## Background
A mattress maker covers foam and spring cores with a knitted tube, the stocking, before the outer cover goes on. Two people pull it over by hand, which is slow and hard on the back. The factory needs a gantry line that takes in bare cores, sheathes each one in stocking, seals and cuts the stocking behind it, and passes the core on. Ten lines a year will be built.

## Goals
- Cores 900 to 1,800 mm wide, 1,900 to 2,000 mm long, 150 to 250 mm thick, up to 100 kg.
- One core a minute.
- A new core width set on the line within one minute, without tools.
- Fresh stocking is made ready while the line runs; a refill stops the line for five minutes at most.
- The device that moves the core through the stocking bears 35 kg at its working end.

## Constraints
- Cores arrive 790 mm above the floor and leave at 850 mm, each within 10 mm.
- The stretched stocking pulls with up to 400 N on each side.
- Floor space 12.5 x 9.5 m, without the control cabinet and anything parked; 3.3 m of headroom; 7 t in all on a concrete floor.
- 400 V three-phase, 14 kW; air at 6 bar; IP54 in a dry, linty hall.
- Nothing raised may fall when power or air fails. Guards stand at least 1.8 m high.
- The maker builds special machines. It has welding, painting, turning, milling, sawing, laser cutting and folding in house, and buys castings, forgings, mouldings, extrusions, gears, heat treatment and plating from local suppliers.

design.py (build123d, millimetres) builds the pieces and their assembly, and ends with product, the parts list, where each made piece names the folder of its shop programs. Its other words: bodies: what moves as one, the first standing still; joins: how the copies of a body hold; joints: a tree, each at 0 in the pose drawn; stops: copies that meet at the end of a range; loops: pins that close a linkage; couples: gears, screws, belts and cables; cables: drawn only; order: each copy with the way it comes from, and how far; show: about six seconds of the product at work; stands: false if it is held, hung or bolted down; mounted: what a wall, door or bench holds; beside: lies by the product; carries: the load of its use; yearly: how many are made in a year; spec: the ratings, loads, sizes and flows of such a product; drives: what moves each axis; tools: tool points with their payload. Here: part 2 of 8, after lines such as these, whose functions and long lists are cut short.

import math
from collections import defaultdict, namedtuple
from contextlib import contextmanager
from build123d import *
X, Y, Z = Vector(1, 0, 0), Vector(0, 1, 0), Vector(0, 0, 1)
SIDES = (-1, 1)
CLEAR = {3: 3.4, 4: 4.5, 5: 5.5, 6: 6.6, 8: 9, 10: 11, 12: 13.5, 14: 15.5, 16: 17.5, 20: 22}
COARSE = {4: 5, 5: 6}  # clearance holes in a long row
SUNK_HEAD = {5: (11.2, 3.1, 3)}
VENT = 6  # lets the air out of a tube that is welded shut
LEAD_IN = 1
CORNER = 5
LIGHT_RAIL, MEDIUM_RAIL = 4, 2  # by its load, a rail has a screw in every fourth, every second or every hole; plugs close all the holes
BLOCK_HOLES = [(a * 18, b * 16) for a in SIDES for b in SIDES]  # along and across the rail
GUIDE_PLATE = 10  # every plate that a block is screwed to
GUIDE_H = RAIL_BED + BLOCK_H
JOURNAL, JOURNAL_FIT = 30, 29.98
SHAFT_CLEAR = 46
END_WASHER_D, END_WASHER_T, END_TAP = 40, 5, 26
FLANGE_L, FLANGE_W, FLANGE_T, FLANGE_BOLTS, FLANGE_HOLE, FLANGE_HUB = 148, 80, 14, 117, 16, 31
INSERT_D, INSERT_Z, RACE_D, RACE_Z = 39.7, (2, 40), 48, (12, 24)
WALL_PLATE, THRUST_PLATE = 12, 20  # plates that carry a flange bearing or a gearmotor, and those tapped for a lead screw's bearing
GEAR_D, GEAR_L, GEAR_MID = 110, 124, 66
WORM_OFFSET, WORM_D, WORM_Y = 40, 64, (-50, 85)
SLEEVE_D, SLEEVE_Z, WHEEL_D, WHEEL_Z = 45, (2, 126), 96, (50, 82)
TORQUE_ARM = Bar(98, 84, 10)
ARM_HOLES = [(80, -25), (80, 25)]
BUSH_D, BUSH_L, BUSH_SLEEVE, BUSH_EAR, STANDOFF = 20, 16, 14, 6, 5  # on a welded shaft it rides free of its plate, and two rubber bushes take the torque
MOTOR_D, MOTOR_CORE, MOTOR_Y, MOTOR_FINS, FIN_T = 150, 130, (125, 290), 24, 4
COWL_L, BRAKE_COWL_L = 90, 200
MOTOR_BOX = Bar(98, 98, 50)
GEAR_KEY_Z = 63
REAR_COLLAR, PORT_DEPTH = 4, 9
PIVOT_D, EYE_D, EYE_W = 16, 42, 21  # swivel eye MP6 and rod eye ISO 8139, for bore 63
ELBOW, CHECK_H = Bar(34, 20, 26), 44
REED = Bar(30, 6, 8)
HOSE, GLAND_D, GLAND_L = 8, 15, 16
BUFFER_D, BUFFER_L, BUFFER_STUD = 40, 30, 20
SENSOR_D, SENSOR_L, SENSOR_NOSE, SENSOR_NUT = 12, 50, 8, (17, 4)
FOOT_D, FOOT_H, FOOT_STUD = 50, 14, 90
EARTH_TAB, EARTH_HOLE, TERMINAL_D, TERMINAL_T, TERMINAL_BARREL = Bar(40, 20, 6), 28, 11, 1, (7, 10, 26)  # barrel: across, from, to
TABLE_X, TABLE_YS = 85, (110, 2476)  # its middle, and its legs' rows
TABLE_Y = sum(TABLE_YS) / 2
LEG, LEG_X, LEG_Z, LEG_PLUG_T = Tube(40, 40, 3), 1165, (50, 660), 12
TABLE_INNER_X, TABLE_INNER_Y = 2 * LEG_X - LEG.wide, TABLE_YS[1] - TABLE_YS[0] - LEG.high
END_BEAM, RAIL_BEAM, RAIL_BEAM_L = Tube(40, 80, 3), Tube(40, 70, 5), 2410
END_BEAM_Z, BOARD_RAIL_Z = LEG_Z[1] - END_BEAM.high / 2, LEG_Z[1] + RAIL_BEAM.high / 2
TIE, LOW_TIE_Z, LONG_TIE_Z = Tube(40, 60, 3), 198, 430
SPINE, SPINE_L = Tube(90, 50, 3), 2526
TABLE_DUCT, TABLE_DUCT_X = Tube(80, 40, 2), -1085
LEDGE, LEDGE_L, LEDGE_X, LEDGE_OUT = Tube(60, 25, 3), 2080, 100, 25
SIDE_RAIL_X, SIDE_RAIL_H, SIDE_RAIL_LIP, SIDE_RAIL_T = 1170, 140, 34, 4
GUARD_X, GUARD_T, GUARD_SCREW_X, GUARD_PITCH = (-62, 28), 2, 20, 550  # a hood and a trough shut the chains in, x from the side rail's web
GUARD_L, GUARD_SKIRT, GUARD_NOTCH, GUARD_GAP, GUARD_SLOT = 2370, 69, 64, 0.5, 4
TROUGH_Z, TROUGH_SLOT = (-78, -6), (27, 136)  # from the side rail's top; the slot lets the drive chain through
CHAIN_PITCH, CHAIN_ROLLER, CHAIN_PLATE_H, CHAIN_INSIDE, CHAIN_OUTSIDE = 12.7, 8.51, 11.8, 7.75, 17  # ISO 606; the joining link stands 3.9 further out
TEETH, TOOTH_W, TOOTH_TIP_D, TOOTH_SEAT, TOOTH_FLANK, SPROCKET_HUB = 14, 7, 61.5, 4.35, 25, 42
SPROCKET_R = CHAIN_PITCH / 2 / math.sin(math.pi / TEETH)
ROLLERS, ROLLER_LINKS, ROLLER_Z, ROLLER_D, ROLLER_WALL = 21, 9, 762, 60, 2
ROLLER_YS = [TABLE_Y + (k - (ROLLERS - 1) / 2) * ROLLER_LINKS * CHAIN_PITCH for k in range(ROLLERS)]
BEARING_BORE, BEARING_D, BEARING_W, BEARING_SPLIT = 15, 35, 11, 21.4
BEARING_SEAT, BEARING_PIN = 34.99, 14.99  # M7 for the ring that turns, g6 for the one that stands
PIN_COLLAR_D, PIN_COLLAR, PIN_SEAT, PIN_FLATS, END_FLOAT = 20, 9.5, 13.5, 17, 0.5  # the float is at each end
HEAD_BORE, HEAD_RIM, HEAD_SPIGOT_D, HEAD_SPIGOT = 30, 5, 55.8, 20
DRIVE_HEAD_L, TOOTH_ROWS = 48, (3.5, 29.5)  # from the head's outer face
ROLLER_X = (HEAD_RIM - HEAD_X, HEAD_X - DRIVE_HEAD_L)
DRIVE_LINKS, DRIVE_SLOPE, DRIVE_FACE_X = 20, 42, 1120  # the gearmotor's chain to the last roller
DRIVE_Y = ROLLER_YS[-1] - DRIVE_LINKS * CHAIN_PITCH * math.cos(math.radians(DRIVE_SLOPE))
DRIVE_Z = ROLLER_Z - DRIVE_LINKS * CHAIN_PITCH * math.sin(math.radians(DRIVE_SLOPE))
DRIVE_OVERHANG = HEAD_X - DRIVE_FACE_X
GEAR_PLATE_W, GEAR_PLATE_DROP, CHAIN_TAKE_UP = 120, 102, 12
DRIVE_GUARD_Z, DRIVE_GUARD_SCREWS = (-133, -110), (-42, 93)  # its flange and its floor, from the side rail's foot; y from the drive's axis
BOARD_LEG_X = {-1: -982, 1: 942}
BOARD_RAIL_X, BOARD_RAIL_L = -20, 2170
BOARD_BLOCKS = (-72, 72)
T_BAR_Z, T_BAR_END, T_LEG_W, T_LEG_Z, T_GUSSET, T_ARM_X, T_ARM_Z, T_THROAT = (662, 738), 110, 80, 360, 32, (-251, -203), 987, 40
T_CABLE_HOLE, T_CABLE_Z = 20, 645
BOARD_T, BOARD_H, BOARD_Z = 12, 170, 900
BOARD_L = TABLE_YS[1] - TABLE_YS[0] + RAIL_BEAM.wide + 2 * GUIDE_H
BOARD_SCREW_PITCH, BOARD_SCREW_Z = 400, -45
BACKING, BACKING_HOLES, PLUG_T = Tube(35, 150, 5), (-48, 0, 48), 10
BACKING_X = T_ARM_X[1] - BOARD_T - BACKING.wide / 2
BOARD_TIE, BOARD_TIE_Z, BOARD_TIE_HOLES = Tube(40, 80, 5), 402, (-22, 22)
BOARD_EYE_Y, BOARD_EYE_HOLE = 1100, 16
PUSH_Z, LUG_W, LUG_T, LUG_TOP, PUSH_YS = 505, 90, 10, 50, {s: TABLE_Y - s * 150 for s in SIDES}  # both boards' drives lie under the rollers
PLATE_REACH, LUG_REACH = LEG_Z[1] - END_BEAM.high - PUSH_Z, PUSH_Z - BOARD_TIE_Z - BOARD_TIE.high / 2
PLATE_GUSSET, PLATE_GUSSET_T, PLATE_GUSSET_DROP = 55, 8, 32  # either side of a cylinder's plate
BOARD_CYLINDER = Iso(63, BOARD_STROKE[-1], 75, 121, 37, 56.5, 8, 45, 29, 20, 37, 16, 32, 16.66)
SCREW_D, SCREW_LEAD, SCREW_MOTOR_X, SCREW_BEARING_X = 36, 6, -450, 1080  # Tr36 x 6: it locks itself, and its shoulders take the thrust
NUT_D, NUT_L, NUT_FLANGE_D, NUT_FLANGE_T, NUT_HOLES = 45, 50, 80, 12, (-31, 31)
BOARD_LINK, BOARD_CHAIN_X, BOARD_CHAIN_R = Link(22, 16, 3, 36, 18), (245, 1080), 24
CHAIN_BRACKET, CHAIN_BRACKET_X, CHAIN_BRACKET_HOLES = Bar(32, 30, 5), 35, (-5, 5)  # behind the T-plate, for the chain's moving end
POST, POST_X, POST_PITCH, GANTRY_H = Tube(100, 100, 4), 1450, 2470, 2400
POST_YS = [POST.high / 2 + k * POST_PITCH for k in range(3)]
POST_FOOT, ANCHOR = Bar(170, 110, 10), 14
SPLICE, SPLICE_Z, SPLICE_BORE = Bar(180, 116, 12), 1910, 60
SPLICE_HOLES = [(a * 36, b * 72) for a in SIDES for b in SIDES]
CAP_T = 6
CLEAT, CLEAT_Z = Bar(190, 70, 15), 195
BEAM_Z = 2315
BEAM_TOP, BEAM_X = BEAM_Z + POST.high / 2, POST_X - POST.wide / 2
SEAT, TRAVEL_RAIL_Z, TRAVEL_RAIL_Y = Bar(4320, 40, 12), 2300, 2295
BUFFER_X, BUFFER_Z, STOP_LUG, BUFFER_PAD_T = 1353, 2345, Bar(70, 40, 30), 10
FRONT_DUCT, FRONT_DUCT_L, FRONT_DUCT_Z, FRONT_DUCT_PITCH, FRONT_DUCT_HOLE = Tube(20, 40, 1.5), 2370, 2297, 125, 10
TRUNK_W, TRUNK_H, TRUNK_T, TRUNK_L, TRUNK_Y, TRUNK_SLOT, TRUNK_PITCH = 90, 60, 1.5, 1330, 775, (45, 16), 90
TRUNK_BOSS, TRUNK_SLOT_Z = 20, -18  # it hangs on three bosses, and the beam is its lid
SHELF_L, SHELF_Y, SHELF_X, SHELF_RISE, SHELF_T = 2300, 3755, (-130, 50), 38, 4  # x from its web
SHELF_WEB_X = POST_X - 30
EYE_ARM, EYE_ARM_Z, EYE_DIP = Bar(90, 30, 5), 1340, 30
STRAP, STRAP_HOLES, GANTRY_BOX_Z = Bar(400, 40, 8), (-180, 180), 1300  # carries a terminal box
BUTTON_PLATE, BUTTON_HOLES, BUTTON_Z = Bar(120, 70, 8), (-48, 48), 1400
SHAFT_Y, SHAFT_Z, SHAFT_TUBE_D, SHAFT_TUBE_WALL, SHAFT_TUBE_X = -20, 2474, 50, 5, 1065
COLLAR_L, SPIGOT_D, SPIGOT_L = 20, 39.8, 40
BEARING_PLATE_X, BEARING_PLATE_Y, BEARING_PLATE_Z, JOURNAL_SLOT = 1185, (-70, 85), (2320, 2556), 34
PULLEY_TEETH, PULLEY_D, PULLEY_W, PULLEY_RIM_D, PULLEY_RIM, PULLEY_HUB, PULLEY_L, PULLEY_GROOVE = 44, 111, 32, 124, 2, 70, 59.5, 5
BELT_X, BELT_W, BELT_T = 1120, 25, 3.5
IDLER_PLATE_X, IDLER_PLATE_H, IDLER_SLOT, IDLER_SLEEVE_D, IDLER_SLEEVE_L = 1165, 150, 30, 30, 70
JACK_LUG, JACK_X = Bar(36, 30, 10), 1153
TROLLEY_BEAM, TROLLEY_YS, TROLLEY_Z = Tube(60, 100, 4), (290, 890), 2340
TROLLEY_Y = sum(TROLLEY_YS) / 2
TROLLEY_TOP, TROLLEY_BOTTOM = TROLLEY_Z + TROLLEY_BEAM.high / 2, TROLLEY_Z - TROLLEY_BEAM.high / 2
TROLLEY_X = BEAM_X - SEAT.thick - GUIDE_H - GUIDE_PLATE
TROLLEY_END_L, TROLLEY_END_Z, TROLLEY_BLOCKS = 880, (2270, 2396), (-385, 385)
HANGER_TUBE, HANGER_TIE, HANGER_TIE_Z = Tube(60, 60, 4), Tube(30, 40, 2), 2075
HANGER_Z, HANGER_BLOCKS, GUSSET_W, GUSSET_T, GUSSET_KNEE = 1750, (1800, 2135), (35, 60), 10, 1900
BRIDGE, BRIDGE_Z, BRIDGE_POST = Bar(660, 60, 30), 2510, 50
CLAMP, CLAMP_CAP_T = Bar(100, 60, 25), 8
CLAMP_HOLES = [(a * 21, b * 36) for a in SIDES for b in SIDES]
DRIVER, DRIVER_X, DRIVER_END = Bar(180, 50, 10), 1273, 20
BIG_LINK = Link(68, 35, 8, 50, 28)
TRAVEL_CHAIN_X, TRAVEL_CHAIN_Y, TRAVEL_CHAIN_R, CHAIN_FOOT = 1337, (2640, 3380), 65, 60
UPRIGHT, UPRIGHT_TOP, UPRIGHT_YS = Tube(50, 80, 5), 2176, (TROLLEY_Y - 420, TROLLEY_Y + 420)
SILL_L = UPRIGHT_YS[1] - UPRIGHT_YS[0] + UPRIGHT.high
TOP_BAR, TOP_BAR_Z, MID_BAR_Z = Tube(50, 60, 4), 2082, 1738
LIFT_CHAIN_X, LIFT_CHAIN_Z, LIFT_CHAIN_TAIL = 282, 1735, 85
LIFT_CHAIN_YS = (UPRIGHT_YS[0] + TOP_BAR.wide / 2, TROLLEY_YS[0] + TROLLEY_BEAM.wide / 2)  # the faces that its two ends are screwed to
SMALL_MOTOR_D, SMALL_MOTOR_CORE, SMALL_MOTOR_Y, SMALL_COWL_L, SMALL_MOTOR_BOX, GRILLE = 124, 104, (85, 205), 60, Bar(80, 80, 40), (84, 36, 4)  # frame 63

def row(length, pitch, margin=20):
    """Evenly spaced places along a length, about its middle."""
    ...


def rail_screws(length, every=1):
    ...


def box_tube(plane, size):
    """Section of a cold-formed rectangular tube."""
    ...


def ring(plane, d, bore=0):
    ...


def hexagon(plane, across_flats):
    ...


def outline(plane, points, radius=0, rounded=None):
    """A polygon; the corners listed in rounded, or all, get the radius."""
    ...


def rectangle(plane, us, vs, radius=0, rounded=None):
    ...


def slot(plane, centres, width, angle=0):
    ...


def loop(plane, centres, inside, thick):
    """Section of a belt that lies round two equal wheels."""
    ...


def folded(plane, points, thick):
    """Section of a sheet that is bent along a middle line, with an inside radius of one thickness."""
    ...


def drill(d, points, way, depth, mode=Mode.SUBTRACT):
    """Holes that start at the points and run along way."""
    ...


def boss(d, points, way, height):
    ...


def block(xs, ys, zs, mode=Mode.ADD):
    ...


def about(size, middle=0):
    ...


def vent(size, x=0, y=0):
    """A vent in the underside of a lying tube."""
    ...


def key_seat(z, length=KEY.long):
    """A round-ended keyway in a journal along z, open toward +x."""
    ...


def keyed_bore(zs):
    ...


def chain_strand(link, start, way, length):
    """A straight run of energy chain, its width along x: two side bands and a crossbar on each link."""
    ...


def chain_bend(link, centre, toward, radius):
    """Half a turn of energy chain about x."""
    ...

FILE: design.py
def make_gearmotor_case(cowl=COWL_L, bushed=False):
    motor = Plane((-WORM_OFFSET, 0, GEAR_MID), x_dir=X, z_dir=Y)
    with BuildPart() as case:
        boss(GEAR_D, [(0, 0, TORQUE_ARM.thick)], Z, GEAR_L - TORQUE_ARM.thick)
        fillet(case.edges().filter_by(GeomType.CIRCLE), 3 * CORNER)
        extrude(rectangle(Plane.XY, (-TORQUE_ARM.wide / 2, TORQUE_ARM.long + BUSH_EAR * bushed), about(TORQUE_ARM.wide), 3 * CORNER), TORQUE_ARM.thick)
        extrude(ring(motor.offset(WORM_Y[0]), WORM_D), WORM_Y[1] - WORM_Y[0])
        loft([ring(motor.offset(WORM_Y[1]), WORM_D + 20).face(), ring(motor.offset(MOTOR_Y[0] - 15), MOTOR_CORE).face()])
        extrude(ring(motor.offset(MOTOR_Y[0] - 15), MOTOR_CORE), MOTOR_Y[1] - MOTOR_Y[0] + 15)
        with Locations(motor.offset(MOTOR_Y[0]).location), PolarLocations(MOTOR_CORE / 2, MOTOR_FINS):
            Box(MOTOR_D - MOTOR_CORE - 2, FIN_T, MOTOR_Y[1] - MOTOR_Y[0], align=(Align.CENTER, Align.CENTER, Align.MIN))
        extrude(ring(motor.offset(MOTOR_Y[1]), MOTOR_D + 4), cowl)
        fillet(case.edges().group_by(Axis.Y)[-1], 3 * CORNER)
        foot = MOTOR_CORE / 2 - WORM_OFFSET
        block((foot - 20, foot + MOTOR_BOX.thick), about(MOTOR_BOX.long, sum(MOTOR_Y) / 2), about(MOTOR_BOX.wide, GEAR_MID))
        boss(GLAND_D + 5, [(foot + MOTOR_BOX.thick, sum(MOTOR_Y) / 2, GEAR_MID)], X, GLAND_L)
        drill(SLEEVE_D + 0.08, [(0, 0, 0)], Z, GEAR_L)
        drill(WHEEL_D + 1, [(0, 0, WHEEL_Z[0] - 0.04)], Z, WHEEL_Z[1] - WHEEL_Z[0] + 0.08)
        drill(BUSH_D if bushed else CLEAR[10], [(*p, 0) for p in ARM_HOLES], Z, TORQUE_ARM.thick)
    return case.part


def make_left_gearmotor_case():
    with BuildPart() as case:
        add(make_gearmotor_case())
        mirror(about=Plane.XZ, mode=Mode.REPLACE)
    return case.part


def make_small_gearmotor_case(hand):
    """The same output and torque arm with a hypoid stage; its motor lies toward +y (1) or -y (-1)."""
    motor, (start, end) = Plane((0, 0, GEAR_MID), x_dir=X, z_dir=hand * Y), SMALL_MOTOR_Y
    foot, middle = GEAR_MID + SMALL_MOTOR_CORE / 2, hand * (start + end) / 2
    with BuildPart() as case:
        boss(GEAR_D, [(0, 0, TORQUE_ARM.thick)], Z, GEAR_L - TORQUE_ARM.thick)
        fillet(case.edges().filter_by(GeomType.CIRCLE), 3 * CORNER)
        extrude(rectangle(Plane.XY, (-TORQUE_ARM.wide / 2, TORQUE_ARM.long + BUSH_EAR), about(TORQUE_ARM.wide), 3 * CORNER), TORQUE_ARM.thick)
        extrude(ring(motor, WORM_D), start)
        extrude(ring(motor.offset(start - 15), SMALL_MOTOR_CORE), end - start + 15)
        with Locations(motor.offset(start).location), PolarLocations(SMALL_MOTOR_CORE / 2, MOTOR_FINS):
            Box(SMALL_MOTOR_D - SMALL_MOTOR_CORE - 4, FIN_T, end - start, align=(Align.CENTER, Align.CENTER, Align.MIN))
        extrude(ring(motor.offset(end), SMALL_MOTOR_D), SMALL_COWL_L)
        fillet(case.edges().group_by(Axis((0, 0, 0), hand * Y))[-1], 3 * CORNER)
        extrude(ring(motor.offset(end + SMALL_COWL_L), *GRILLE[:2]), -GRILLE[2], mode=Mode.SUBTRACT)
        block(about(SMALL_MOTOR_BOX.wide), about(SMALL_MOTOR_BOX.long, middle), (foot - 20, foot + SMALL_MOTOR_BOX.thick))
        boss(GLAND_D + 5, [(0, middle, foot + SMALL_MOTOR_BOX.thick)], Z, GLAND_L)
        drill(SLEEVE_D + 0.08, [(0, 0, 0)], Z, GEAR_L)
        drill(WHEEL_D + 1, [(0, 0, WHEEL_Z[0] - 0.04)], Z, WHEEL_Z[1] - WHEEL_Z[0] + 0.08)
        drill(BUSH_D, [(*p, 0) for p in ARM_HOLES], Z, TORQUE_ARM.thick)
    return case.part


def make_gearmotor_output():
    with BuildPart() as output:
        boss(SLEEVE_D, [(0, 0, SLEEVE_Z[0])], Z, SLEEVE_Z[1] - SLEEVE_Z[0])
        boss(WHEEL_D, [(0, 0, WHEEL_Z[0])], Z, WHEEL_Z[1] - WHEEL_Z[0])
        keyed_bore(SLEEVE_Z)
    return output.part


def make_torque_bush():
    """About its middle; the screw clamps only the inner sleeve."""
    length = TORQUE_ARM.thick + 2 * STANDOFF
    with BuildPart() as bush:
        extrude(ring(Plane.XY, BUSH_D + 0.03), BUSH_L / 2, both=True)
        extrude(ring(Plane.XY, BUSH_SLEEVE), length / 2, both=True)
        drill(10.2, [(0, 0, -length / 2)], Z, length)
    return bush.part


def cylinder_screws(size, z):
    return [(a * size.holes / 2, b * size.holes / 2, z) for a in SIDES for b in SIDES]


def cylinder_ports(size):
    return [(size.square / 2, 0, z) for z in (-size.cap / 2, size.cap / 2 - size.body - size.stroke)]


def cylinder_eye(start, way, reach):
    """A swivel eye whose pin lies along y, reach beyond start."""
    centre = Vector(start) + way * reach
    block(about(EYE_W + 5), about(EYE_W), sorted((Vector(start).Z, centre.Z)))
    boss(EYE_D, [centre - Y * EYE_W / 2], Y, EYE_W)
    drill(PIVOT_D, [centre - Y * EYE_W / 2], Y, EYE_W)


def make_cylinder_body(size, eye=0):
    """Front face on z = 0, ports toward +x."""
    length = size.body + size.stroke
    with BuildPart() as body:
        extrude(rectangle(Plane.XY, about(size.square - 4), about(size.square - 4), size.square / 10), -length)
        for z in (0, size.cap - length):
            extrude(rectangle(Plane.XY.offset(z), about(size.square), about(size.square), CORNER), -size.cap)
        with PolarLocations(size.square / 2 - 2, 4), Locations(*[(0, s * size.square / 6, -length / 2) for s in SIDES]):
            Box(2, REED.wide, length - 2 * size.cap, mode=Mode.SUBTRACT)  # sensor slots
        boss(size.collar, [(0, 0, 0)], Z, size.nose)
        boss(size.collar, [(0, 0, -length)], -Z, REAR_COLLAR)
        drill(size.bore, [(0, 0, -size.cap)], -Z, length - 2 * size.cap)
        drill(size.rod + 0.08, [(0, 0, size.nose)], -Z, size.nose + size.cap)
        drill(size.screw, cylinder_screws(size, 0), -Z, 2 * size.screw)
        drill(size.screw, cylinder_screws(size, -length), Z, 2 * size.screw)
        drill(size.port, cylinder_ports(size), -X, PORT_DEPTH + 2)
        if eye:
            cylinder_eye((0, 0, -length), -Z, eye)
    return body.part


def make_cylinder_rod(size, eye=0):
    """Piston and rod, drawn fully out."""
    with BuildPart() as rod:
        boss(size.bore - 0.08, [(0, 0, -size.cap)], -Z, size.body - 2 * size.cap)
        boss(size.rod, [(0, 0, -size.cap)], Z, size.cap + size.neck + size.stroke)
        boss(size.thread, [(0, 0, size.neck + size.stroke)], Z, size.thread_l)
        if eye:
            cylinder_eye((0, 0, size.neck + size.stroke), Z, eye)
    return rod.part


def make_flow_control(port, high=ELBOW.thick):
    with BuildPart() as elbow:
        boss(port, [(0, 0, 0)], -Z, PORT_DEPTH)
        extrude(hexagon(Plane.XY, port + 3), CORNER)
        boss(ELBOW.wide, [(0, 0, 0)], Z, high)
        boss(HOSE + 6, [(0, 0, ELBOW.thick * 0.6)], X, ELBOW.long - ELBOW.wide / 2)
    return elbow.part


def make_reed_switch():
    with BuildPart() as switch:
        block(about(REED.long), about(REED.wide), (0, REED.thick))
    return switch.part


def make_buffer():
    with BuildPart() as buffer:
        boss(BUFFER_D, [(0, 0, 0)], Z, BUFFER_L)
        fillet(buffer.edges().group_by(Axis.Z)[-1], CORNER)
        boss(8, [(0, 0, 0)], -Z, BUFFER_STUD)
    return buffer.part


def make_sensor():
    """An M12 barrel with its lock nut on z = 0; it looks toward -z."""
    with BuildPart() as sensor:
        boss(SENSOR_D, [(0, 0, -SENSOR_NOSE)], Z, SENSOR_L)
        extrude(hexagon(Plane.XY, SENSOR_NUT[0]), SENSOR_NUT[1])
    return sensor.part


def make_levelling_foot():
    with BuildPart() as foot:
        revolve(outline(Plane.XZ, [(0, 0), (FOOT_D / 2, 0), (FOOT_D / 2, CORNER), (10, FOOT_H), (6, FOOT_H), (6, FOOT_STUD), (0, FOOT_STUD)]), Axis.Z)
        extrude(hexagon(Plane.XY.offset(FOOT_H), 14), 8)
    return foot.part


def make_earth_tab():
    """Stands out from a frame on x = 0; its top, on z = 0, is left bare."""
    with BuildPart() as tab:
        extrude(rectangle(Plane.XY, (0, EARTH_TAB.long), about(EARTH_TAB.wide), CORNER, (1, 2)), -EARTH_TAB.thick)
        drill(6, [(EARTH_HOLE, 0, 0)], -Z, EARTH_TAB.thick)
    return tab.part


def make_earth_terminal():
    across, start, end = TERMINAL_BARREL
    with BuildPart() as terminal:
        boss(TERMINAL_D, [(0, 0, 0)], Z, TERMINAL_T)
        block(about(across - 2), (0, end), (0, TERMINAL_T))
        boss(across, [(0, start, across / 2 + TERMINAL_T / 2)], Y, end - start)
        drill(CLEAR[6], [(0, 0, 0)], Z, TERMINAL_T)
    return terminal.part


# ---------------------------------------------------------------- roller table
def make_table_leg(foot=LEG_Z[0]):
    with BuildPart() as leg:
        extrude(box_tube(Plane.XY, LEG), LEG_Z[1] - foot)
        drill(VENT, [(0, LEG.high / 2, LEG.high)], -Y, LEG.wall)
    return leg.part


def make_leg_plug():
    with BuildPart() as plug:
        extrude(rectangle(Plane.XY, about(LEG.wide), about(LEG.high), 2 * LEG.wall), -LEG_PLUG_T)
        drill(12, [(0, 0, 0)], -Z, LEG_PLUG_T)
    return plug.part


def make_table_end_beam():
    with BuildPart() as beam:
        extrude(box_tube(Plane.YZ, END_BEAM), TABLE_INNER_X / 2, both=True)
        vent(END_BEAM, x=-TABLE_INNER_X / 2 + END_BEAM.high)
    return beam.part


def make_table_low_tie():
    with BuildPart() as tie:
        extrude(box_tube(Plane.YZ, TIE), TABLE_INNER_X / 2, both=True)
        vent(TIE, x=SPINE.wide)
    return tie.part


def make_table_long_tie():
    with BuildPart() as tie:
        extrude(box_tube(Plane.XZ, TIE), TABLE_INNER_Y / 2, both=True)
        vent(TIE)
    return tie.part


def make_table_spine():
    with BuildPart() as spine:
        extrude(box_tube(Plane.XZ, SPINE), SPINE_L / 2, both=True)
    return spine.part


def make_table_duct():
    with BuildPart() as duct:
        extrude(box_tube(Plane.XZ, TABLE_DUCT), TABLE_INNER_Y / 2 + LEG.high, both=True)
    return duct.part


def make_chain_ledge():
    with BuildPart() as ledge:
        extrude(box_tube(Plane.YZ, LEDGE), LEDGE_L / 2, both=True)
        drill(3, [(x - LEDGE_X, (LEDGE_OUT - LEDGE.wide) / 2, LEDGE.high / 2) for x in board_chain_screws()], -Z, LEDGE.wall)
    return ledge.part


def make_table_rail_beam():
    with BuildPart() as beam:
        extrude(box_tube(Plane.YZ, RAIL_BEAM), RAIL_BEAM_L / 2, both=True)
        drill(5, [(BOARD_RAIL_X + x, -RAIL_BEAM.wide / 2, 0) for x in rail_screws(BOARD_RAIL_L, MEDIUM_RAIL)], Y, RAIL_BEAM.wall)
    return beam.part


def make_table_middle_beam():
    with BuildPart() as beam:
        extrude(box_tube(Plane.YZ, END_BEAM), RAIL_BEAM_L / 2, both=True)
    return beam.part


def side_rail_line():
    t = SIDE_RAIL_T / 2
    return [(SIDE_RAIL_LIP, t), (t, t), (t, SIDE_RAIL_H - t), (SIDE_RAIL_LIP, SIDE_RAIL_H - t)]


def make_side_rail():
    with BuildPart() as rail:
        extrude(folded(Plane.XZ, side_rail_line(), SIDE_RAIL_T), TABLE_INNER_Y / 2, both=True)
        drill(CLEAR[8], [(0, y - TABLE_Y, ROLLER_Z - LEG_Z[1]) for y in ROLLER_YS], X, SIDE_RAIL_T)
        drill(4, [(GUARD_SCREW_X, y, SIDE_RAIL_H) for y in row(TABLE_INNER_Y, GUARD_PITCH)], -Z, SIDE_RAIL_T)
    return rail.part


def roller_notches(way):
    """Lets the rollers through a guard's wall, each notch open along way; z from the side rail's top."""
    middle = ROLLER_Z - LEG_Z[1] - SIDE_RAIL_H + way * GUARD_NOTCH / 2
    for y in ROLLER_YS:
        extrude(slot(Plane.YZ.offset(GUARD_X[0]).shift_origin((GUARD_X[0], y - TABLE_Y, middle)), GUARD_NOTCH, GUARD_NOTCH, 90), 2 * GUARD_T + GUARD_GAP, mode=Mode.SUBTRACT)


def guard_line():
    t = GUARD_T / 2
    return [(GUARD_X[0] + t, -GUARD_SKIRT), (GUARD_X[0] + t, t), (GUARD_X[1], t)]


def make_chain_guard():
    with BuildPart() as guard:
        extrude(folded(Plane.XZ, guard_line(), GUARD_T), GUARD_L / 2, both=True)
        roller_notches(-1)
        for y in row(TABLE_INNER_Y, GUARD_PITCH):
            extrude(slot(Plane.XY.shift_origin((GUARD_SCREW_X, y, 0)), GUARD_SLOT, CLEAR[4], 90), GUARD_T, mode=Mode.SUBTRACT)
    return guard.part


def guard_end_line():
    t = GUARD_T / 2
    return [(GUARD_X[0] + 2 * GUARD_T, t), (t, t), (t, (GUARD_L - TABLE_INNER_Y) / 2 - GUARD_T)]


def make_guard_end():
    """Stands under the hood's end, and returns toward the side rail."""
    with BuildPart() as end:
        extrude(folded(Plane.XZ, guard_end_line(), GUARD_T), GUARD_SKIRT / 2, both=True)
    return end.part


def trough_line():
    t = GUARD_T / 2
    wall = GUARD_X[0] + GUARD_T + GUARD_GAP + t
    return [(wall, TROUGH_Z[1]), (wall, TROUGH_Z[0] + t), (0, TROUGH_Z[0] + t)]


def make_chain_trough():
    end = TABLE_INNER_Y / 2
    with BuildPart() as trough:
        extrude(folded(Plane.XZ, trough_line(), GUARD_T), end, both=True)
        roller_notches(1)
        block((-TROUGH_SLOT[0], 0), (end - TROUGH_SLOT[1], end), TROUGH_Z, Mode.SUBTRACT)
    return trough.part


def drive_guard_size():
    """From the gearmotor's plate to the side rail's web, and the y of its two ends from the drive's axis."""
    return SIDE_RAIL_X - DRIVE_FACE_X - WALL_PLATE, (-GEAR_PLATE_W / 2, TABLE_YS[1] - LEG.high / 2 - GUARD_GAP - DRIVE_Y)


def drive_guard_line():
    t, wide = GUARD_T / 2, drive_guard_size()[0]
    return [(t, DRIVE_GUARD_Z[0]), (t, DRIVE_GUARD_Z[1]), (wide + t, DRIVE_GUARD_Z[1]), (wide + t, 0)]


def drive_guard_screws():
    """As y from the drive's axis, and z from the side rail's foot."""
    return [(y, DRIVE_GUARD_Z[0] + CLEAR[4] + CORNER) for y in DRIVE_GUARD_SCREWS]


def make_drive_guard():
    """Origin on the gearmotor's plate, midway along it"""
    ends = drive_guard_size()[1]
    with BuildPart() as guard:
        extrude(folded(Plane.XZ, drive_guard_line(), GUARD_T), (ends[1] - ends[0]) / 2, both=True)
        drill(CLEAR[4], [(0, y - sum(ends) / 2, z) for y, z in drive_guard_screws()], X, GUARD_T)
    return guard.part


def make_drive_guard_end():
    with BuildPart() as end:
        extrude(rectangle(Plane.XZ, (0, drive_guard_size()[0]), (DRIVE_GUARD_Z[1] + GUARD_T, SIDE_RAIL_H + TROUGH_Z[0]), 2), -GUARD_T)
    return end.part


def make_roller_motor_plate():
    """Origin on the drive's axis"""
    reach, foot = TABLE_YS[1] - END_BEAM.wide / 2 - DRIVE_Y, LEG_Z[1] - DRIVE_Z
    top = foot + SIDE_RAIL_H + TROUGH_Z[0]
    with BuildPart() as plate:
        extrude(outline(Plane.YZ, [(-GEAR_PLATE_W / 2, -GEAR_PLATE_DROP), (GEAR_PLATE_W / 2, -GEAR_PLATE_DROP), (reach, foot - END_BEAM.high), (reach, top), (-GEAR_PLATE_W / 2, top)], CORNER, (0, 1, 4)), WALL_PLATE)
        for (u, v), wide in (((0, 0), SHAFT_CLEAR), *[(hole, CLEAR[10]) for hole in ARM_HOLES]):
            extrude(slot(Plane.YZ.shift_origin((0, v, -u)), CHAIN_TAKE_UP, wide, DRIVE_SLOPE), WALL_PLATE, mode=Mode.SUBTRACT)
        drill(4, [(0, y, foot + z) for y, z in drive_guard_screws()], X, WALL_PLATE)
    return plate.part


def make_screw_motor_plate():
    with BuildPart() as plate:
        extrude(rectangle(Plane.YZ, about(GEAR_PLATE_W), (-GEAR_PLATE_DROP, PLATE_REACH), CORNER), WALL_PLATE)
        drill(SHAFT_CLEAR, [(0, 0, 0)], X, WALL_PLATE)
        drill(10, [(0, v, -u) for u, v in ARM_HOLES], X, WALL_PLATE)
    return plate.part


def make_screw_bearing_plate():
    with BuildPart() as plate:
        extrude(rectangle(Plane.YZ, about(FLANGE_L + 12), (-FLANGE_W / 2, PLATE_REACH), CORNER), -THRUST_PLATE)
        drill(SHAFT_CLEAR, [(0, 0, 0)], -X, THRUST_PLATE)
        drill(14, [(0, s * FLANGE_BOLTS / 2, 0) for s in SIDES], -X, THRUST_PLATE)
    return plate.part


def make_board_cylinder_plate():
    with BuildPart() as plate:
        extrude(rectangle(Plane.YZ, about(LUG_W), (-LUG_W / 2, PLATE_REACH), CORNER), -LUG_T)
        drill(BOARD_CYLINDER.collar + 0.5, [(0, 0, 0)], -X, LUG_T)
        block((-LUG_T, 0), about(BOARD_CYLINDER.rod + 2), (-LUG_W, 0), Mode.SUBTRACT)  # lets the rod out sideways
        drill(CLEAR[8], [(0, a, b) for a, b, _ in cylinder_screws(BOARD_CYLINDER, 0)], -X, LUG_T)
    return plate.part


def make_plate_gusset(beam):
    """Stands across the whole wall of a beam, on x = 0, and so leads a cylinder's moment into its corners."""
    root = beam.high / 2 - 2 * beam.wall
    with BuildPart() as gusset:
        extrude(outline(Plane.XZ, [(0, -root), (PLATE_GUSSET, -root / 2), (PLATE_GUSSET, root / 2), (0, root)], CORNER, (1, 2)), PLATE_GUSSET_T / 2, both=True)
    return gusset.part


def make_roller_tube():
    with BuildPart() as tube:
        extrude(ring(Plane.XY, ROLLER_D, ROLLER_D - 2 * ROLLER_WALL), ROLLER_X[1] - ROLLER_X[0])
    return tube.part


def head_bore(length):
    """The bearing seat and the bore behind it, as (radius, z) from the outer face on z = 0."""
    seat = BEARING_SEAT / 2
    return [(HEAD_BORE / 2, -length), (HEAD_BORE / 2, -BEARING_W), (seat, -BEARING_W), (seat, -0.5), (seat + 0.5, 0)]


def head_spigot(rim_end):
    return [(ROLLER_D / 2, -rim_end), (HEAD_SPIGOT_D / 2, -rim_end), (HEAD_SPIGOT_D / 2, LEAD_IN - rim_end - HEAD_SPIGOT), (HEAD_SPIGOT_D / 2 - LEAD_IN, -rim_end - HEAD_SPIGOT)]


def make_plain_head():
    with BuildPart() as head:
        revolve(outline(Plane.XZ, [*head_bore(HEAD_RIM + HEAD_SPIGOT), (ROLLER_D / 2 - LEAD_IN, 0), (ROLLER_D / 2, -LEAD_IN), *head_spigot(HEAD_RIM)]), Axis.Z)
    return head.part


def tooth_gap():
    """One gap between two teeth, open toward +x: flank, roller seat, flank."""
    a = math.radians(TOOTH_FLANK)
    x, y = SPROCKET_R - TOOTH_SEAT * math.sin(a), TOOTH_SEAT * math.cos(a)
    far = (x + CHAIN_PITCH / 2 * math.cos(a), y + CHAIN_PITCH / 2 * math.sin(a))
    return far, (x, y), (SPROCKET_R - TOOTH_SEAT, 0), (x, -y), (far[0], -far[1])


def sprocket(plane):
    a, b, c, d, e = tooth_gap()
    with BuildSketch(mode=Mode.PRIVATE) as gap:
        with BuildLine():
            Polyline(d, e, a, b)
            ThreePointArc(b, c, d)
        make_face()
    with BuildSketch(plane) as teeth:
        Circle(TOOTH_TIP_D / 2)
        with PolarLocations(0, TEETH, 90):
            add(gap.sketch, mode=Mode.SUBTRACT)
    return teeth.sketch


def make_sprocket_head():
    hub, rim = SPROCKET_HUB / 2, HEAD_RIM - DRIVE_HEAD_L
    with BuildPart() as head:
        for z in TOOTH_ROWS:
            extrude(sprocket(Plane.XY.offset(-z)), TOOTH_W / 2, both=True)
        drill(SPROCKET_HUB - 2, [(0, 0, 0)], -Z, DRIVE_HEAD_L)
        revolve(outline(Plane.XZ, [*head_bore(DRIVE_HEAD_L + HEAD_SPIGOT), (hub, 0), (hub, rim), (ROLLER_D / 2, rim), *head_spigot(DRIVE_HEAD_L)]), Axis.Z)
    return head.part


def make_roller_pin():
    """The collar's outer face, on z = 0, is screwed to the side rail."""
    seat, end = BEARING_PIN / 2, PIN_COLLAR + PIN_SEAT
    with BuildPart() as pin:
        revolve(outline(Plane.XZ, [(0, 0), (PIN_COLLAR_D / 2, 0), (PIN_COLLAR_D / 2, PIN_COLLAR), (seat, PIN_COLLAR), (seat, end - LEAD_IN), (seat - LEAD_IN, end), (0, end)]), Axis.Z)
        for side in SIDES:
            block(about(PIN_COLLAR_D), about(CORNER, side * (PIN_FLATS + CORNER) / 2), (0, PIN_COLLAR - 1), Mode.SUBTRACT)  # spanner flats
        drill(8, [(0, 0, 0)], Z, end)
    return pin.part


def make_roller_bearing_outer():
    with BuildPart() as outer:
        extrude(ring(Plane.XY, BEARING_D, BEARING_SPLIT + 0.1), BEARING_W)
    return outer.part


def make_roller_bearing_inner():
    with BuildPart() as inner:
        extrude(ring(Plane.XY, BEARING_SPLIT, BEARING_BORE), BEARING_W)
    return inner.part


def make_chain(links):
    """A closed chain on two equal sprockets; its side plates are drawn as two bands"""
    centres = links * CHAIN_PITCH
    with BuildPart() as chain:
        for side in SIDES:
            extrude(loop(Plane.XY.offset(side * CHAIN_INSIDE / 2), centres, 2 * SPROCKET_R - CHAIN_PLATE_H, CHAIN_PLATE_H), side * (CHAIN_OUTSIDE - CHAIN_INSIDE) / 2)
        runs = [(k * CHAIN_PITCH - centres / 2, s * SPROCKET_R) for k in range(1, links) for s in SIDES]
        wraps = [(s * (centres / 2 + SPROCKET_R * math.sin(k * math.tau / TEETH)), SPROCKET_R * math.cos(k * math.tau / TEETH)) for k in range(TEETH // 2 + 1) for s in SIDES]
        with Locations(*runs, *wraps):
            Cylinder(CHAIN_ROLLER / 2, CHAIN_INSIDE)
    return chain.part


def make_sprocket_shaft():
    """In the gearmotor's coordinates"""
    r, end = JOURNAL_FIT / 2, SLEEVE_Z[1]
    with BuildPart() as shaft:
        revolve(outline(Plane.XZ, [(0, -DRIVE_OVERHANG), (SPROCKET_HUB / 2, -DRIVE_OVERHANG), (SPROCKET_HUB / 2, SLEEVE_Z[0]), (r, SLEEVE_Z[0]), (r, end - LEAD_IN), (r - LEAD_IN, end), (0, end)]), Axis.Z)
        extrude(sprocket(Plane.XY.offset(-DRIVE_OVERHANG).rotated((0, 0, 90 + DRIVE_SLOPE))), TOOTH_W)
        key_seat(GEAR_KEY_Z)
        drill(10, [(0, 0, end)], -Z, END_TAP)
    return shaft.part

def make_t_plate():
    leg, (low, high), (outer, inner) = T_LEG_W / 2, T_BAR_Z, T_ARM_X
    points = [(-leg, T_LEG_Z), (leg, T_LEG_Z), (leg, low - T_GUSSET), (leg + T_GUSSET, low), (T_BAR_END, low), (T_BAR_END, high), (inner + T_THROAT, high), (inner, high + T_THROAT), (inner, T_ARM_Z), (outer, T_ARM_Z), (outer, low), (-leg - T_GUSSET, low), (-leg, low - T_GUSSET)]
    face = -GUIDE_PLATE / 2
    with BuildPart() as plate:
        extrude(outline(Plane.XZ, points, 2 * CORNER), GUIDE_PLATE / 2, both=True)
        drill(CLEAR[5], [(x + a, face, BOARD_RAIL_Z + b) for x in BOARD_BLOCKS for a, b in BLOCK_HOLES], Y, GUIDE_PLATE)
        drill(CLEAR[8], [(BACKING_X, face, BOARD_Z + z) for z in BACKING_HOLES] + [(0, face, BOARD_TIE_Z + z) for z in BOARD_TIE_HOLES], Y, GUIDE_PLATE)
        drill(T_CABLE_HOLE, [(0, face, T_CABLE_Z)], Y, GUIDE_PLATE)
    return plate.part


def make_side_board():
    across = SUNK_HEAD[5][0]
    with BuildPart() as board:
        block((-BOARD_T, 0), about(BOARD_L), about(BOARD_H))
        with Locations(*[Plane((0, y, BOARD_SCREW_Z), z_dir=X).location for y in row(BOARD_L, BOARD_SCREW_PITCH, 100)]):
            CounterSinkHole(COARSE[5] / 2, across / 2, BOARD_T, 90)
        drill(BOARD_EYE_HOLE, [(0, BOARD_EYE_Y, 0)], -X, BOARD_T)
    return board.part


def make_board_backing():
    with BuildPart() as backing:
        extrude(box_tube(Plane.XZ, BACKING), BOARD_L / 2 - PLUG_T, both=True)
        drill(5, [(BACKING.wide / 2, y, BOARD_SCREW_Z) for y in row(BOARD_L, BOARD_SCREW_PITCH, 100)], -X, BACKING.wall)
        drill(BOARD_EYE_HOLE, [(BACKING.wide / 2, BOARD_EYE_Y, 0)], -X, BACKING.wall)
        drill(SENSOR_D, [(-BACKING.wide / 2, BOARD_EYE_Y, 0)], X, BACKING.wall)
    return backing.part


def make_backing_plug():
    with BuildPart() as plug:
        extrude(rectangle(Plane.XZ, about(BACKING.wide), about(BACKING.high), 2 * BACKING.wall), PLUG_T / 2, both=True)
        drill(8, [(0, -PLUG_T / 2, z) for z in BACKING_HOLES], Y, PLUG_T)
    return plug.part


def make_board_tie():
    with BuildPart() as tie:
        extrude(box_tube(Plane.XZ, BOARD_TIE), BOARD_L / 2 - PLUG_T, both=True)
        vent(BOARD_TIE)
    return tie.part


def make_tie_plug():
    with BuildPart() as plug:
        extrude(rectangle(Plane.XZ, about(BOARD_TIE.wide), about(BOARD_TIE.high), 2 * BOARD_TIE.wall), PLUG_T / 2, both=True)
        drill(8, [(0, -PLUG_T / 2, z) for z in BOARD_TIE_HOLES], Y, PLUG_T)
    return plug.part


def lug_outline(reach=LUG_REACH):
    return rectangle(Plane.YZ, about(LUG_W), (-reach, LUG_TOP), CORNER, (2, 3))


def make_rod_lug(reach=LUG_REACH):
    with BuildPart() as lug:
        extrude(lug_outline(reach), LUG_T / 2, both=True)
        drill(CLEAR[16], [(-LUG_T / 2, 0, 0)], X, LUG_T)
    return lug.part


def make_nut_lug():
    with BuildPart() as lug:
        extrude(lug_outline(), LUG_T / 2, both=True)
        drill(NUT_D + 0.5, [(-LUG_T / 2, 0, 0)], X, LUG_T)
        drill(8, [(-LUG_T / 2, y, 0) for y in NUT_HOLES], X, LUG_T)
    return lug.part


def make_lead_screw(threaded, far_journal=0):
    """In its gearmotor's coordinates, with the end keyed for it; threaded: the z of its thread's two ends."""
    with BuildPart() as screw:
        boss(JOURNAL_FIT, [(0, 0, threaded[0] - far_journal)], Z, SLEEVE_Z[1] - threaded[0] + far_journal)
        boss(SCREW_D, [(0, 0, threaded[0])], Z, threaded[1] - threaded[0])
        chamfer([*screw.edges().group_by(Axis.Z)[0], *screw.edges().group_by(Axis.Z)[-1]], LEAD_IN)
        key_seat(GEAR_KEY_Z)
    return screw.part


def make_lead_nut():
    with BuildPart() as nut:
        boss(NUT_FLANGE_D, [(0, 0, 0)], Z, NUT_FLANGE_T)
        boss(NUT_D, [(0, 0, NUT_FLANGE_T)], -Z, NUT_L)
        drill(SCREW_D + 0.1, [(0, 0, NUT_FLANGE_T)], -Z, NUT_L)
        drill(CLEAR[8], [(x, 0, 0) for x in NUT_HOLES], Z, NUT_FLANGE_T)
    return nut.part


def board_chain_screws():
    return [sum(BOARD_CHAIN_X) / 2 + s for s in row(BOARD_CHAIN_X[1] - BOARD_CHAIN_X[0], BOARD_LINK.pitch, BOARD_LINK.pitch)[:2]]


def make_board_chain():
    """The run that lies on the ledge, along y from its fixed end; it is drawn as long as it ever gets"""
    fixed = [x - BOARD_CHAIN_X[0] for x in board_chain_screws()]
    with BuildPart() as chain:
        chain_strand(BOARD_LINK, (0, 0, BOARD_LINK.high / 2), Y, BOARD_CHAIN_X[1] - BOARD_CHAIN_X[0])
        block(about(BOARD_LINK.wide), (0, fixed[-1] + BOARD_LINK.window / 2), (0, BOARD_LINK.wall / 2))
        drill(CLEAR[3], [(0, y, 0) for y in fixed], Z, BOARD_LINK.wall)
    return chain.part


def make_board_chain_loop():
    """The upper run, along y from its screws, and the bend"""
    link, run = BOARD_LINK, BOARD_CHAIN_X[1] - BOARD_LEG_X[1] - CHAIN_BRACKET_X
    with BuildPart() as chain:
        block(about(link.wide), about(CHAIN_BRACKET.wide), (-link.wall, 0))
        chain_strand(link, (0, CHAIN_BRACKET.wide / 2, -link.high / 2), Y, run - CHAIN_BRACKET.wide / 2)
        add(chain_bend(link._replace(window=link.window / 2), (0, run, -link.high / 2 - BOARD_CHAIN_R), Y, BOARD_CHAIN_R))
        split(bisect_by=Plane((0, 0, GUARD_GAP - 2 * BOARD_CHAIN_R), z_dir=Z))
        drill(3, [(x, 0, 0) for x in CHAIN_BRACKET_HOLES], -Z, link.wall)
    return chain.part


def make_chain_bracket():
    """Origin on its underside, over the energy chain."""
    root = (END_BEAM.wide + LEDGE_OUT - RAIL_BEAM.wide) / 2 - GUIDE_H
    with BuildPart() as bracket:
        extrude(rectangle(Plane.XY, about(CHAIN_BRACKET.wide), (root, root + CHAIN_BRACKET.long), CORNER, (2, 3)), CHAIN_BRACKET.thick)
        drill(CLEAR[3], [(0, y, 0) for y in CHAIN_BRACKET_HOLES], Z, CHAIN_BRACKET.thick)
    return bracket.part


# ---------------------------------------------------------------- gantry
def make_post():
    with BuildPart() as post:
        extrude(box_tube(Plane.XY, POST), SPLICE_Z - SPLICE.thick - POST_FOOT.thick)
    return post.part


def make_post_foot():
    with BuildPart() as foot:
        extrude(rectangle(Plane.XY, about(POST_FOOT.wide), (-POST_FOOT.wide / 2, POST_FOOT.long - POST_FOOT.wide / 2), 2 * CORNER), POST_FOOT.thick)
        drill(ANCHOR, [(0, POST_FOOT.long - POST_FOOT.wide / 2 - 25, 0)], Z, POST_FOOT.thick)
    return foot.part


def make_splice_flange():
    with BuildPart() as flange:
        extrude(rectangle(Plane.XY, about(SPLICE.wide), about(SPLICE.long), 2 * CORNER), SPLICE.thick)
        drill(SPLICE_BORE, [(0, 0, 0)], Z, SPLICE.thick)
        drill(CLEAR[10], [(*p, 0) for p in SPLICE_HOLES], Z, SPLICE.thick)
    return flange.part


def make_post_cleat():
    with BuildPart() as cleat:
        block((0, CLEAT.thick), about(CLEAT.wide), about(CLEAT.long))
    return cleat.part


def make_post_head():
    with BuildPart() as head:
        extrude(box_tube(Plane.XY, POST), GANTRY_H - CAP_T - SPLICE_Z - SPLICE.thick)
    return head.part


def make_post_cap():
    with BuildPart() as cap:
        extrude(rectangle(Plane.XY, about(POST.wide), about(POST.high), 2 * POST.wall), -CAP_T)
    return cap.part


def trunk_screws():
    return [TRUNK_Y + y for y in row(TRUNK_L, 600)]


def make_long_beam():
    with BuildPart() as beam:
        extrude(box_tube(Plane.XZ, POST), (POST_PITCH - POST.high) / 2, both=True)
        vent(POST)
    return beam.part


def make_trunking_boss():
    with BuildPart() as stud:
        block(about(TRUNK_BOSS), about(TRUNK_BOSS), (TRUNK_T - TRUNK_H, 0))
        drill(6, [(0, 0, TRUNK_T - TRUNK_H)], Z, TRUNK_BOSS)
    return stud.part


def front_duct_screws():
    return row(FRONT_DUCT_L, FRONT_DUCT_PITCH)[::6]


def make_front_beam():
    with BuildPart() as beam:
        extrude(box_tube(Plane.YZ, POST), BEAM_X, both=True)
        drill(4, [(x, -POST.wide / 2, FRONT_DUCT_Z - BEAM_Z) for x in front_duct_screws()], Y, POST.wall)
        drill(CLEAR[8], [(s * BUFFER_X, POST.wide / 2, BUFFER_Z - BEAM_Z) for s in SIDES], -Y, POST.wall)
    return beam.part


def make_rear_beam():
    with BuildPart() as beam:
        extrude(box_tube(Plane.YZ, POST), BEAM_X, both=True)
        vent(POST)
    return beam.part


def make_rail_seat():
    with BuildPart() as seat:
        block(about(SEAT.long), about(SEAT.wide), (0, SEAT.thick))
        drill(5, [(x, 0, SEAT.thick) for x in rail_screws(SEAT.long, MEDIUM_RAIL)], -Z, SEAT.thick)
    return seat.part


def make_stop_lug(root=0):
    with BuildPart() as lug:
        block((-root, STOP_LUG.long), about(STOP_LUG.thick), about(STOP_LUG.wide))
        drill(8, [(BEAM_X - BUFFER_X, -STOP_LUG.thick / 2, 0)], Y, STOP_LUG.thick)
    return lug.part


def make_buffer_pad():
    with BuildPart() as pad:
        block(about(BUFFER_D), (0, BUFFER_PAD_T), about(BUFFER_D))
        drill(8, [(0, 0, 0)], Y, BUFFER_PAD_T)
    return pad.part


def make_switch_lug():
    with BuildPart() as lug:
        extrude(rectangle(Plane.XY, (0, EYE_ARM.long), about(EYE_ARM.wide), CORNER, (1, 2)), EYE_ARM.thick)
        drill(SENSOR_D, [(EYE_ARM.long - EYE_ARM.wide / 2, 0, 0)], Z, EYE_ARM.thick)
    return lug.part


def make_box_strap():
    with BuildPart() as strap:
        extrude(rectangle(Plane.XY, about(STRAP.wide), about(STRAP.long), CORNER), -STRAP.thick)
        drill(6, [(0, y, 0) for y in STRAP_HOLES], -Z, STRAP.thick)
    return strap.part


def make_button_plate():
    with BuildPart() as plate:
        extrude(rectangle(Plane.XY, about(BUTTON_PLATE.wide), about(BUTTON_PLATE.long), CORNER), -BUTTON_PLATE.thick)
        drill(5, [(0, y, 0) for y in BUTTON_HOLES], -Z, BUTTON_PLATE.thick)
    return plate.part


def make_front_duct():
    with BuildPart() as duct:
        extrude(box_tube(Plane.YZ, FRONT_DUCT), FRONT_DUCT_L / 2, both=True)
        drill(FRONT_DUCT_HOLE, [(x, -FRONT_DUCT.wide / 2, 0) for x in row(FRONT_DUCT_L, FRONT_DUCT_PITCH)], Y, FRONT_DUCT.wall)
        drill(COARSE[4], [(x, FRONT_DUCT.wide / 2, 0) for x in front_duct_screws()], -Y, FRONT_DUCT.wall)
    return duct.part


def trunking_line():
    t = TRUNK_T / 2
    return [(t - TRUNK_W / 2, 0), (t - TRUNK_W / 2, t - TRUNK_H), (TRUNK_W / 2 - t, t - TRUNK_H), (TRUNK_W / 2 - t, 0)]


def make_trunking():
    with BuildPart() as trunking:
        extrude(folded(Plane.XZ, trunking_line(), TRUNK_T), TRUNK_L / 2, both=True)
        for y in row(TRUNK_L, TRUNK_PITCH, TRUNK_SLOT[0]):
            extrude(slot(Plane((0, y, TRUNK_SLOT_Z), x_dir=Y, z_dir=X), TRUNK_SLOT[0] - TRUNK_SLOT[1], TRUNK_SLOT[1]), TRUNK_W, both=True, mode=Mode.SUBTRACT)
        drill(CLEAR[6], [(0, y - TRUNK_Y, -TRUNK_H) for y in trunk_screws()], Z, TRUNK_T)
    return trunking.part


def shelf_line():
    t = SHELF_T / 2
    return [(SHELF_X[1], t), (0, t), (0, SHELF_RISE - t), (SHELF_X[0], SHELF_RISE - t)]


def chain_foot_screws():
    return [(TRAVEL_CHAIN_X + s * BIG_LINK.wide / 4, TRAVEL_CHAIN_Y[0] + CHAIN_FOOT / 2) for s in SIDES]


def make_chain_shelf():
    with BuildPart() as shelf:
        extrude(folded(Plane.XZ, shelf_line(), SHELF_T), SHELF_L / 2, both=True)
        drill(4, [(x - SHELF_WEB_X, y - SHELF_Y, SHELF_RISE) for x, y in chain_foot_screws()], -Z, SHELF_T)
    return shelf.part


def make_bearing_plate():
    """Origin on the cross shaft's axis; it stands on the front beam and reaches down its face."""
    (front, back), (low, high) = [y - SHAFT_Y for y in BEARING_PLATE_Y], [z - SHAFT_Z for z in BEARING_PLATE_Z]
    seat, gap = BEAM_TOP - SHAFT_Z, JOURNAL_SLOT / 2
    points = [(front + 20, low), (-SHAFT_Y, low), (-SHAFT_Y, seat), (back, seat), (back, high - 30), (back - 30, high), (front, high), (front, seat)]
    with BuildPart() as plate:
        extrude(outline(Plane.YZ, points, 2 * CORNER, (0, 4, 5, 6, 7)), WALL_PLATE / 2, both=True)
        extrude(slot(Plane.YZ.shift_origin((0, front, 0)), -2 * front, 2 * gap), WALL_PLATE, both=True, mode=Mode.SUBTRACT)
        drill(CLEAR[14], [(-WALL_PLATE / 2, 0, s * FLANGE_BOLTS / 2) for s in SIDES], X, WALL_PLATE)
        drill(10, [(-WALL_PLATE / 2, u, v) for u, v in ARM_HOLES], X, WALL_PLATE)
    return plate.part


def make_cross_shaft(half=SHAFT_TUBE_X):
    with BuildPart() as shaft:
        extrude(ring(Plane.YZ, SHAFT_TUBE_D, SHAFT_TUBE_D - 2 * SHAFT_TUBE_WALL), half, both=True)
        drill(VENT, [(half - 2 * SPIGOT_L, 0, 0)], Y, SHAFT_TUBE_D / 2)
    return shaft.part


def journal_profile(spigot_d, collar_d, collar, end):
    """A stub that is welded into a tube's end, on z = 0: spigot, collar and shaft end."""
    r = JOURNAL_FIT / 2
    return [(0, -SPIGOT_L), (spigot_d / 2 - LEAD_IN, -SPIGOT_L), (spigot_d / 2, LEAD_IN - SPIGOT_L), (spigot_d / 2, 0), (collar_d / 2, 0), (collar_d / 2, collar), (r, collar), (r, end - LEAD_IN), (r - LEAD_IN, end), (0, end)]


def make_idle_journal():
    with BuildPart() as journal:
        revolve(outline(Plane.XZ, journal_profile(SPIGOT_D, SHAFT_TUBE_D, COLLAR_L, BEARING_PLATE_X + WALL_PLATE - SHAFT_TUBE_X)), Axis.Z)
        key_seat(COLLAR_L + PULLEY_L / 2)
    return journal.part


def make_drive_journal():
    face = BEARING_PLATE_X + WALL_PLATE + STANDOFF - SHAFT_TUBE_X
    with BuildPart() as journal:
        revolve(outline(Plane.XZ, journal_profile(SPIGOT_D, SHAFT_TUBE_D, COLLAR_L, face + SLEEVE_Z[1])), Axis.Z)
        key_seat(COLLAR_L + PULLEY_L / 2)
        key_seat(face + GEAR_KEY_Z)
        drill(10, [(0, 0, face + SLEEVE_Z[1])], -Z, END_TAP)
    return journal.part


def toothed_rim(teeth=PULLEY_TEETH, d=PULLEY_D, rim_d=PULLEY_RIM_D):
    """Teeth and both flanges of a belt pulley, about z = 0."""
    boss(d, [(0, 0, -PULLEY_W / 2)], Z, PULLEY_W)
    with PolarLocations(d / 2 - 1, teeth):
        Cylinder(PULLEY_GROOVE / 2, PULLEY_W, mode=Mode.SUBTRACT)
    for side in SIDES:
        boss(rim_d, [(0, 0, side * PULLEY_W / 2)], side * Z, PULLEY_RIM)


def make_drive_pulley():
    hub = SHAFT_TUBE_X + COLLAR_L - BELT_X
    with BuildPart() as pulley:
        toothed_rim()
        boss(PULLEY_HUB, [(0, 0, hub)], Z, PULLEY_L)
        keyed_bore((hub, hub + PULLEY_L))
    return pulley.part


def make_idler_pulley():
    with BuildPart() as pulley:
        toothed_rim()
        drill(IDLER_SLEEVE_D + 0.08, [(0, 0, -PULLEY_W)], Z, 2 * PULLEY_W)
        drill(RACE_D + 0.08, [(0, 0, -BELT_W / 2 - 0.04)], Z, BELT_W + 0.08)
    return pulley.part


def make_idler_sleeve():
    end = IDLER_PLATE_X - BELT_X
    with BuildPart() as sleeve:
        boss(IDLER_SLEEVE_D, [(0, 0, end)], -Z, IDLER_SLEEVE_L)
        boss(RACE_D, [(0, 0, -BELT_W / 2)], Z, BELT_W)
        drill(16.5, [(0, 0, end)], -Z, IDLER_SLEEVE_L)
    return sleeve.part


def make_idler_plate():
    low = BEAM_TOP - SHAFT_Z
    with BuildPart() as plate:
        extrude(rectangle(Plane.YZ, about(POST.wide), (low, low + IDLER_PLATE_H), 2 * CORNER, (2, 3)), WALL_PLATE / 2, both=True)
        extrude(slot(Plane.YZ, IDLER_SLOT, CLEAR[16]), WALL_PLATE, both=True, mode=Mode.SUBTRACT)
    return plate.part


def make_jack_lug():
    edge = JACK_X - IDLER_PLATE_X - WALL_PLATE
    with BuildPart() as lug:
        extrude(rectangle(Plane.XZ, (edge, edge + JACK_LUG.long), about(JACK_LUG.wide), 2), JACK_LUG.thick / 2, both=True)
        drill(8, [(0, -JACK_LUG.thick / 2, 0)], Y, JACK_LUG.thick)
    return lug.part


def make_travel_belt():
    """Its two ends meet under the trolley's clamp; drawn closed and without its teeth"""
    with BuildPart() as belt:
        extrude(loop(Plane.XY, POST_YS[-1] - SHAFT_Y, PULLEY_D, BELT_T), BELT_W / 2, both=True)
    return belt.part


def make_travel_chain():
    """Origin under its fixed end."""
    link, run = BIG_LINK, TRAVEL_CHAIN_Y[1] - TRAVEL_CHAIN_Y[0]
    with BuildPart() as chain:
        block(about(link.wide), (0, CHAIN_FOOT), (0, link.wall / 2))
        chain_strand(link, (0, CHAIN_FOOT, link.high / 2), Y, run - CHAIN_FOOT)
        add(chain_bend(link, (0, run, link.high / 2 + TRAVEL_CHAIN_R), Y, TRAVEL_CHAIN_R))
        chain_strand(link, (0, run, link.high / 2 + 2 * TRAVEL_CHAIN_R), -Y, TRAVEL_CHAIN_Y[1] - TROLLEY_YS[1] + DRIVER.wide)
        drill(CLEAR[4], [(x - TRAVEL_CHAIN_X, y - TRAVEL_CHAIN_Y[0], 0) for x, y in chain_foot_screws()], Z, link.wall)
    return chain.part


def make_travel_chain_end():
    with BuildPart() as end:
        block((0, DRIVER_END), about(DRIVER.wide), about(BIG_LINK.high))
        drill(6, [(0, s * DRIVER.wide / 4, 0) for s in SIDES], X, DRIVER_END - 2)
    return end.part


# ---------------------------------------------------------------- trolley
def make_trolley_beam():
    with BuildPart() as beam:
        extrude(box_tube(Plane.YZ, TROLLEY_BEAM), TROLLEY_X, both=True)
        drill(4, [(LIFT_CHAIN_X + s * BIG_LINK.wide / 4, TROLLEY_BEAM.wide / 2, 0) for s in SIDES], -Y, TROLLEY_BEAM.wall)
    return beam.part


def make_trolley_end():
    with BuildPart() as plate:
        extrude(rectangle(Plane.YZ, about(TROLLEY_END_L), TROLLEY_END_Z, CORNER), GUIDE_PLATE / 2, both=True)
        drill(CLEAR[5], [(-GUIDE_PLATE / 2, y + a, TRAVEL_RAIL_Z + b) for y in TROLLEY_BLOCKS for a, b in BLOCK_HOLES], X, GUIDE_PLATE)
    return plate.part


def make_hanger_tube():
    with BuildPart() as tube:
        extrude(box_tube(Plane.XZ, HANGER_TUBE), SILL_L / 2, both=True)
    return tube.part


def make_hanger():
    with BuildPart() as hanger:
        block((0, GUIDE_PLATE), about(UPRIGHT.high), (HANGER_Z, TROLLEY_BOTTOM))
        drill(CLEAR[5], [(0, b, z + a) for z in HANGER_BLOCKS for a, b in BLOCK_HOLES], X, GUIDE_PLATE)
    return hanger.part


def make_hanger_gusset():
    top = TROLLEY_BOTTOM - HANGER_TUBE.high
    with BuildPart() as gusset:
        extrude(outline(Plane.XZ, [(0, HANGER_Z), (GUSSET_W[0], HANGER_Z), (GUSSET_W[1], GUSSET_KNEE), (GUSSET_W[1], top), (0, top)], CORNER, (1, 2)), GUSSET_T / 2, both=True)
    return gusset.part


def make_hanger_tie():
    with BuildPart() as tie:
        extrude(box_tube(Plane.XZ, HANGER_TIE), (UPRIGHT_YS[1] - UPRIGHT_YS[0] - GUSSET_T) / 2, both=True)
        vent(HANGER_TIE)
    return tie.part


def make_bridge_post():
    with BuildPart() as post:
        block(about(BRIDGE_POST), about(BRIDGE_POST), (TROLLEY_TOP - BRIDGE_Z, 0))
        drill(12, [(0, 0, 0)], -Z, END_TAP)
    return post.part


def make_bridge():
    with BuildPart() as bridge:
        block(about(BRIDGE.wide), about(BRIDGE.long), (0, BRIDGE.thick))
        drill(CLEAR[20], [(0, 0, 0)], Z, BRIDGE.thick)
        drill(CLEAR[12], [(0, y - TROLLEY_Y, 0) for y in TROLLEY_YS], Z, BRIDGE.thick)
    return bridge.part


def make_clamp_base():
    with BuildPart() as base:
        block(about(CLAMP.wide), about(CLAMP.long), (0, CLAMP.thick))
        drill(6, [(*p, 0) for p in CLAMP_HOLES], Z, CLAMP.thick)
    return base.part


def make_clamp_cap():
    """Drawn without the teeth that grip the belt"""
    with BuildPart() as cap:
        extrude(rectangle(Plane.XY, about(CLAMP.wide), about(CLAMP.long), CORNER), CLAMP_CAP_T)
        drill(CLEAR[6], [(*p, 0) for p in CLAMP_HOLES], Z, CLAMP_CAP_T)
    return cap.part


def chain_top_z():
    return BEAM_TOP + SHELF_RISE + BIG_LINK.high / 2 + 2 * TRAVEL_CHAIN_R


def make_chain_driver():
    with BuildPart() as driver:
        block((0, DRIVER.thick), about(DRIVER.wide), (0, DRIVER.long))
        drill(CLEAR[6], [(0, s * DRIVER.wide / 4, chain_top_z() - TROLLEY_TOP) for s in SIDES], X, DRIVER.thick)
    return driver.part


def make_lift_chain_strand():
    """The run that hangs from the trolley, from its screws downward"""
    link = BIG_LINK
    with BuildPart() as chain:
        block(about(link.wide), (0, link.wall / 2), about(CHAIN_FOOT))
        chain_strand(link, (0, link.high / 2, -CHAIN_FOOT / 2), -Z, TROLLEY_Z - CHAIN_FOOT / 2 - LIFT_CHAIN_Z + LIFT_CHAIN_TAIL)
        block(about(link.wide - 2 * link.wall), (0, link.wall), about(2 * LIFT_CHAIN_TAIL, LIFT_CHAIN_Z - TROLLEY_Z), Mode.SUBTRACT)  # where the bend begins
        drill(CLEAR[4], [(s * link.wide / 4, 0, 0) for s in SIDES], Y, link.wall)
    return chain.part


def make_lift_chain_loop():
    """The bend, and the run that rises from it to the frame's top bar"""
    link, gap, low = BIG_LINK, LIFT_CHAIN_YS[1] - LIFT_CHAIN_YS[0], LIFT_CHAIN_Z - TOP_BAR_Z
    with BuildPart() as chain:
        block(about(link.wide), (0, link.wall / 2), about(CHAIN_FOOT))
        chain_strand(link, (0, link.high / 2, -CHAIN_FOOT / 2), -Z, -low - CHAIN_FOOT / 2)
        add(chain_bend(link, (0, (link.high + gap) / 2, low), -Z, gap / 2))
        split(bisect_by=Plane((0, gap, 0), z_dir=-Y))
        drill(CLEAR[4], [(s * link.wide / 4, 0, 0) for s in SIDES], Y, link.wall)
    return chain.part
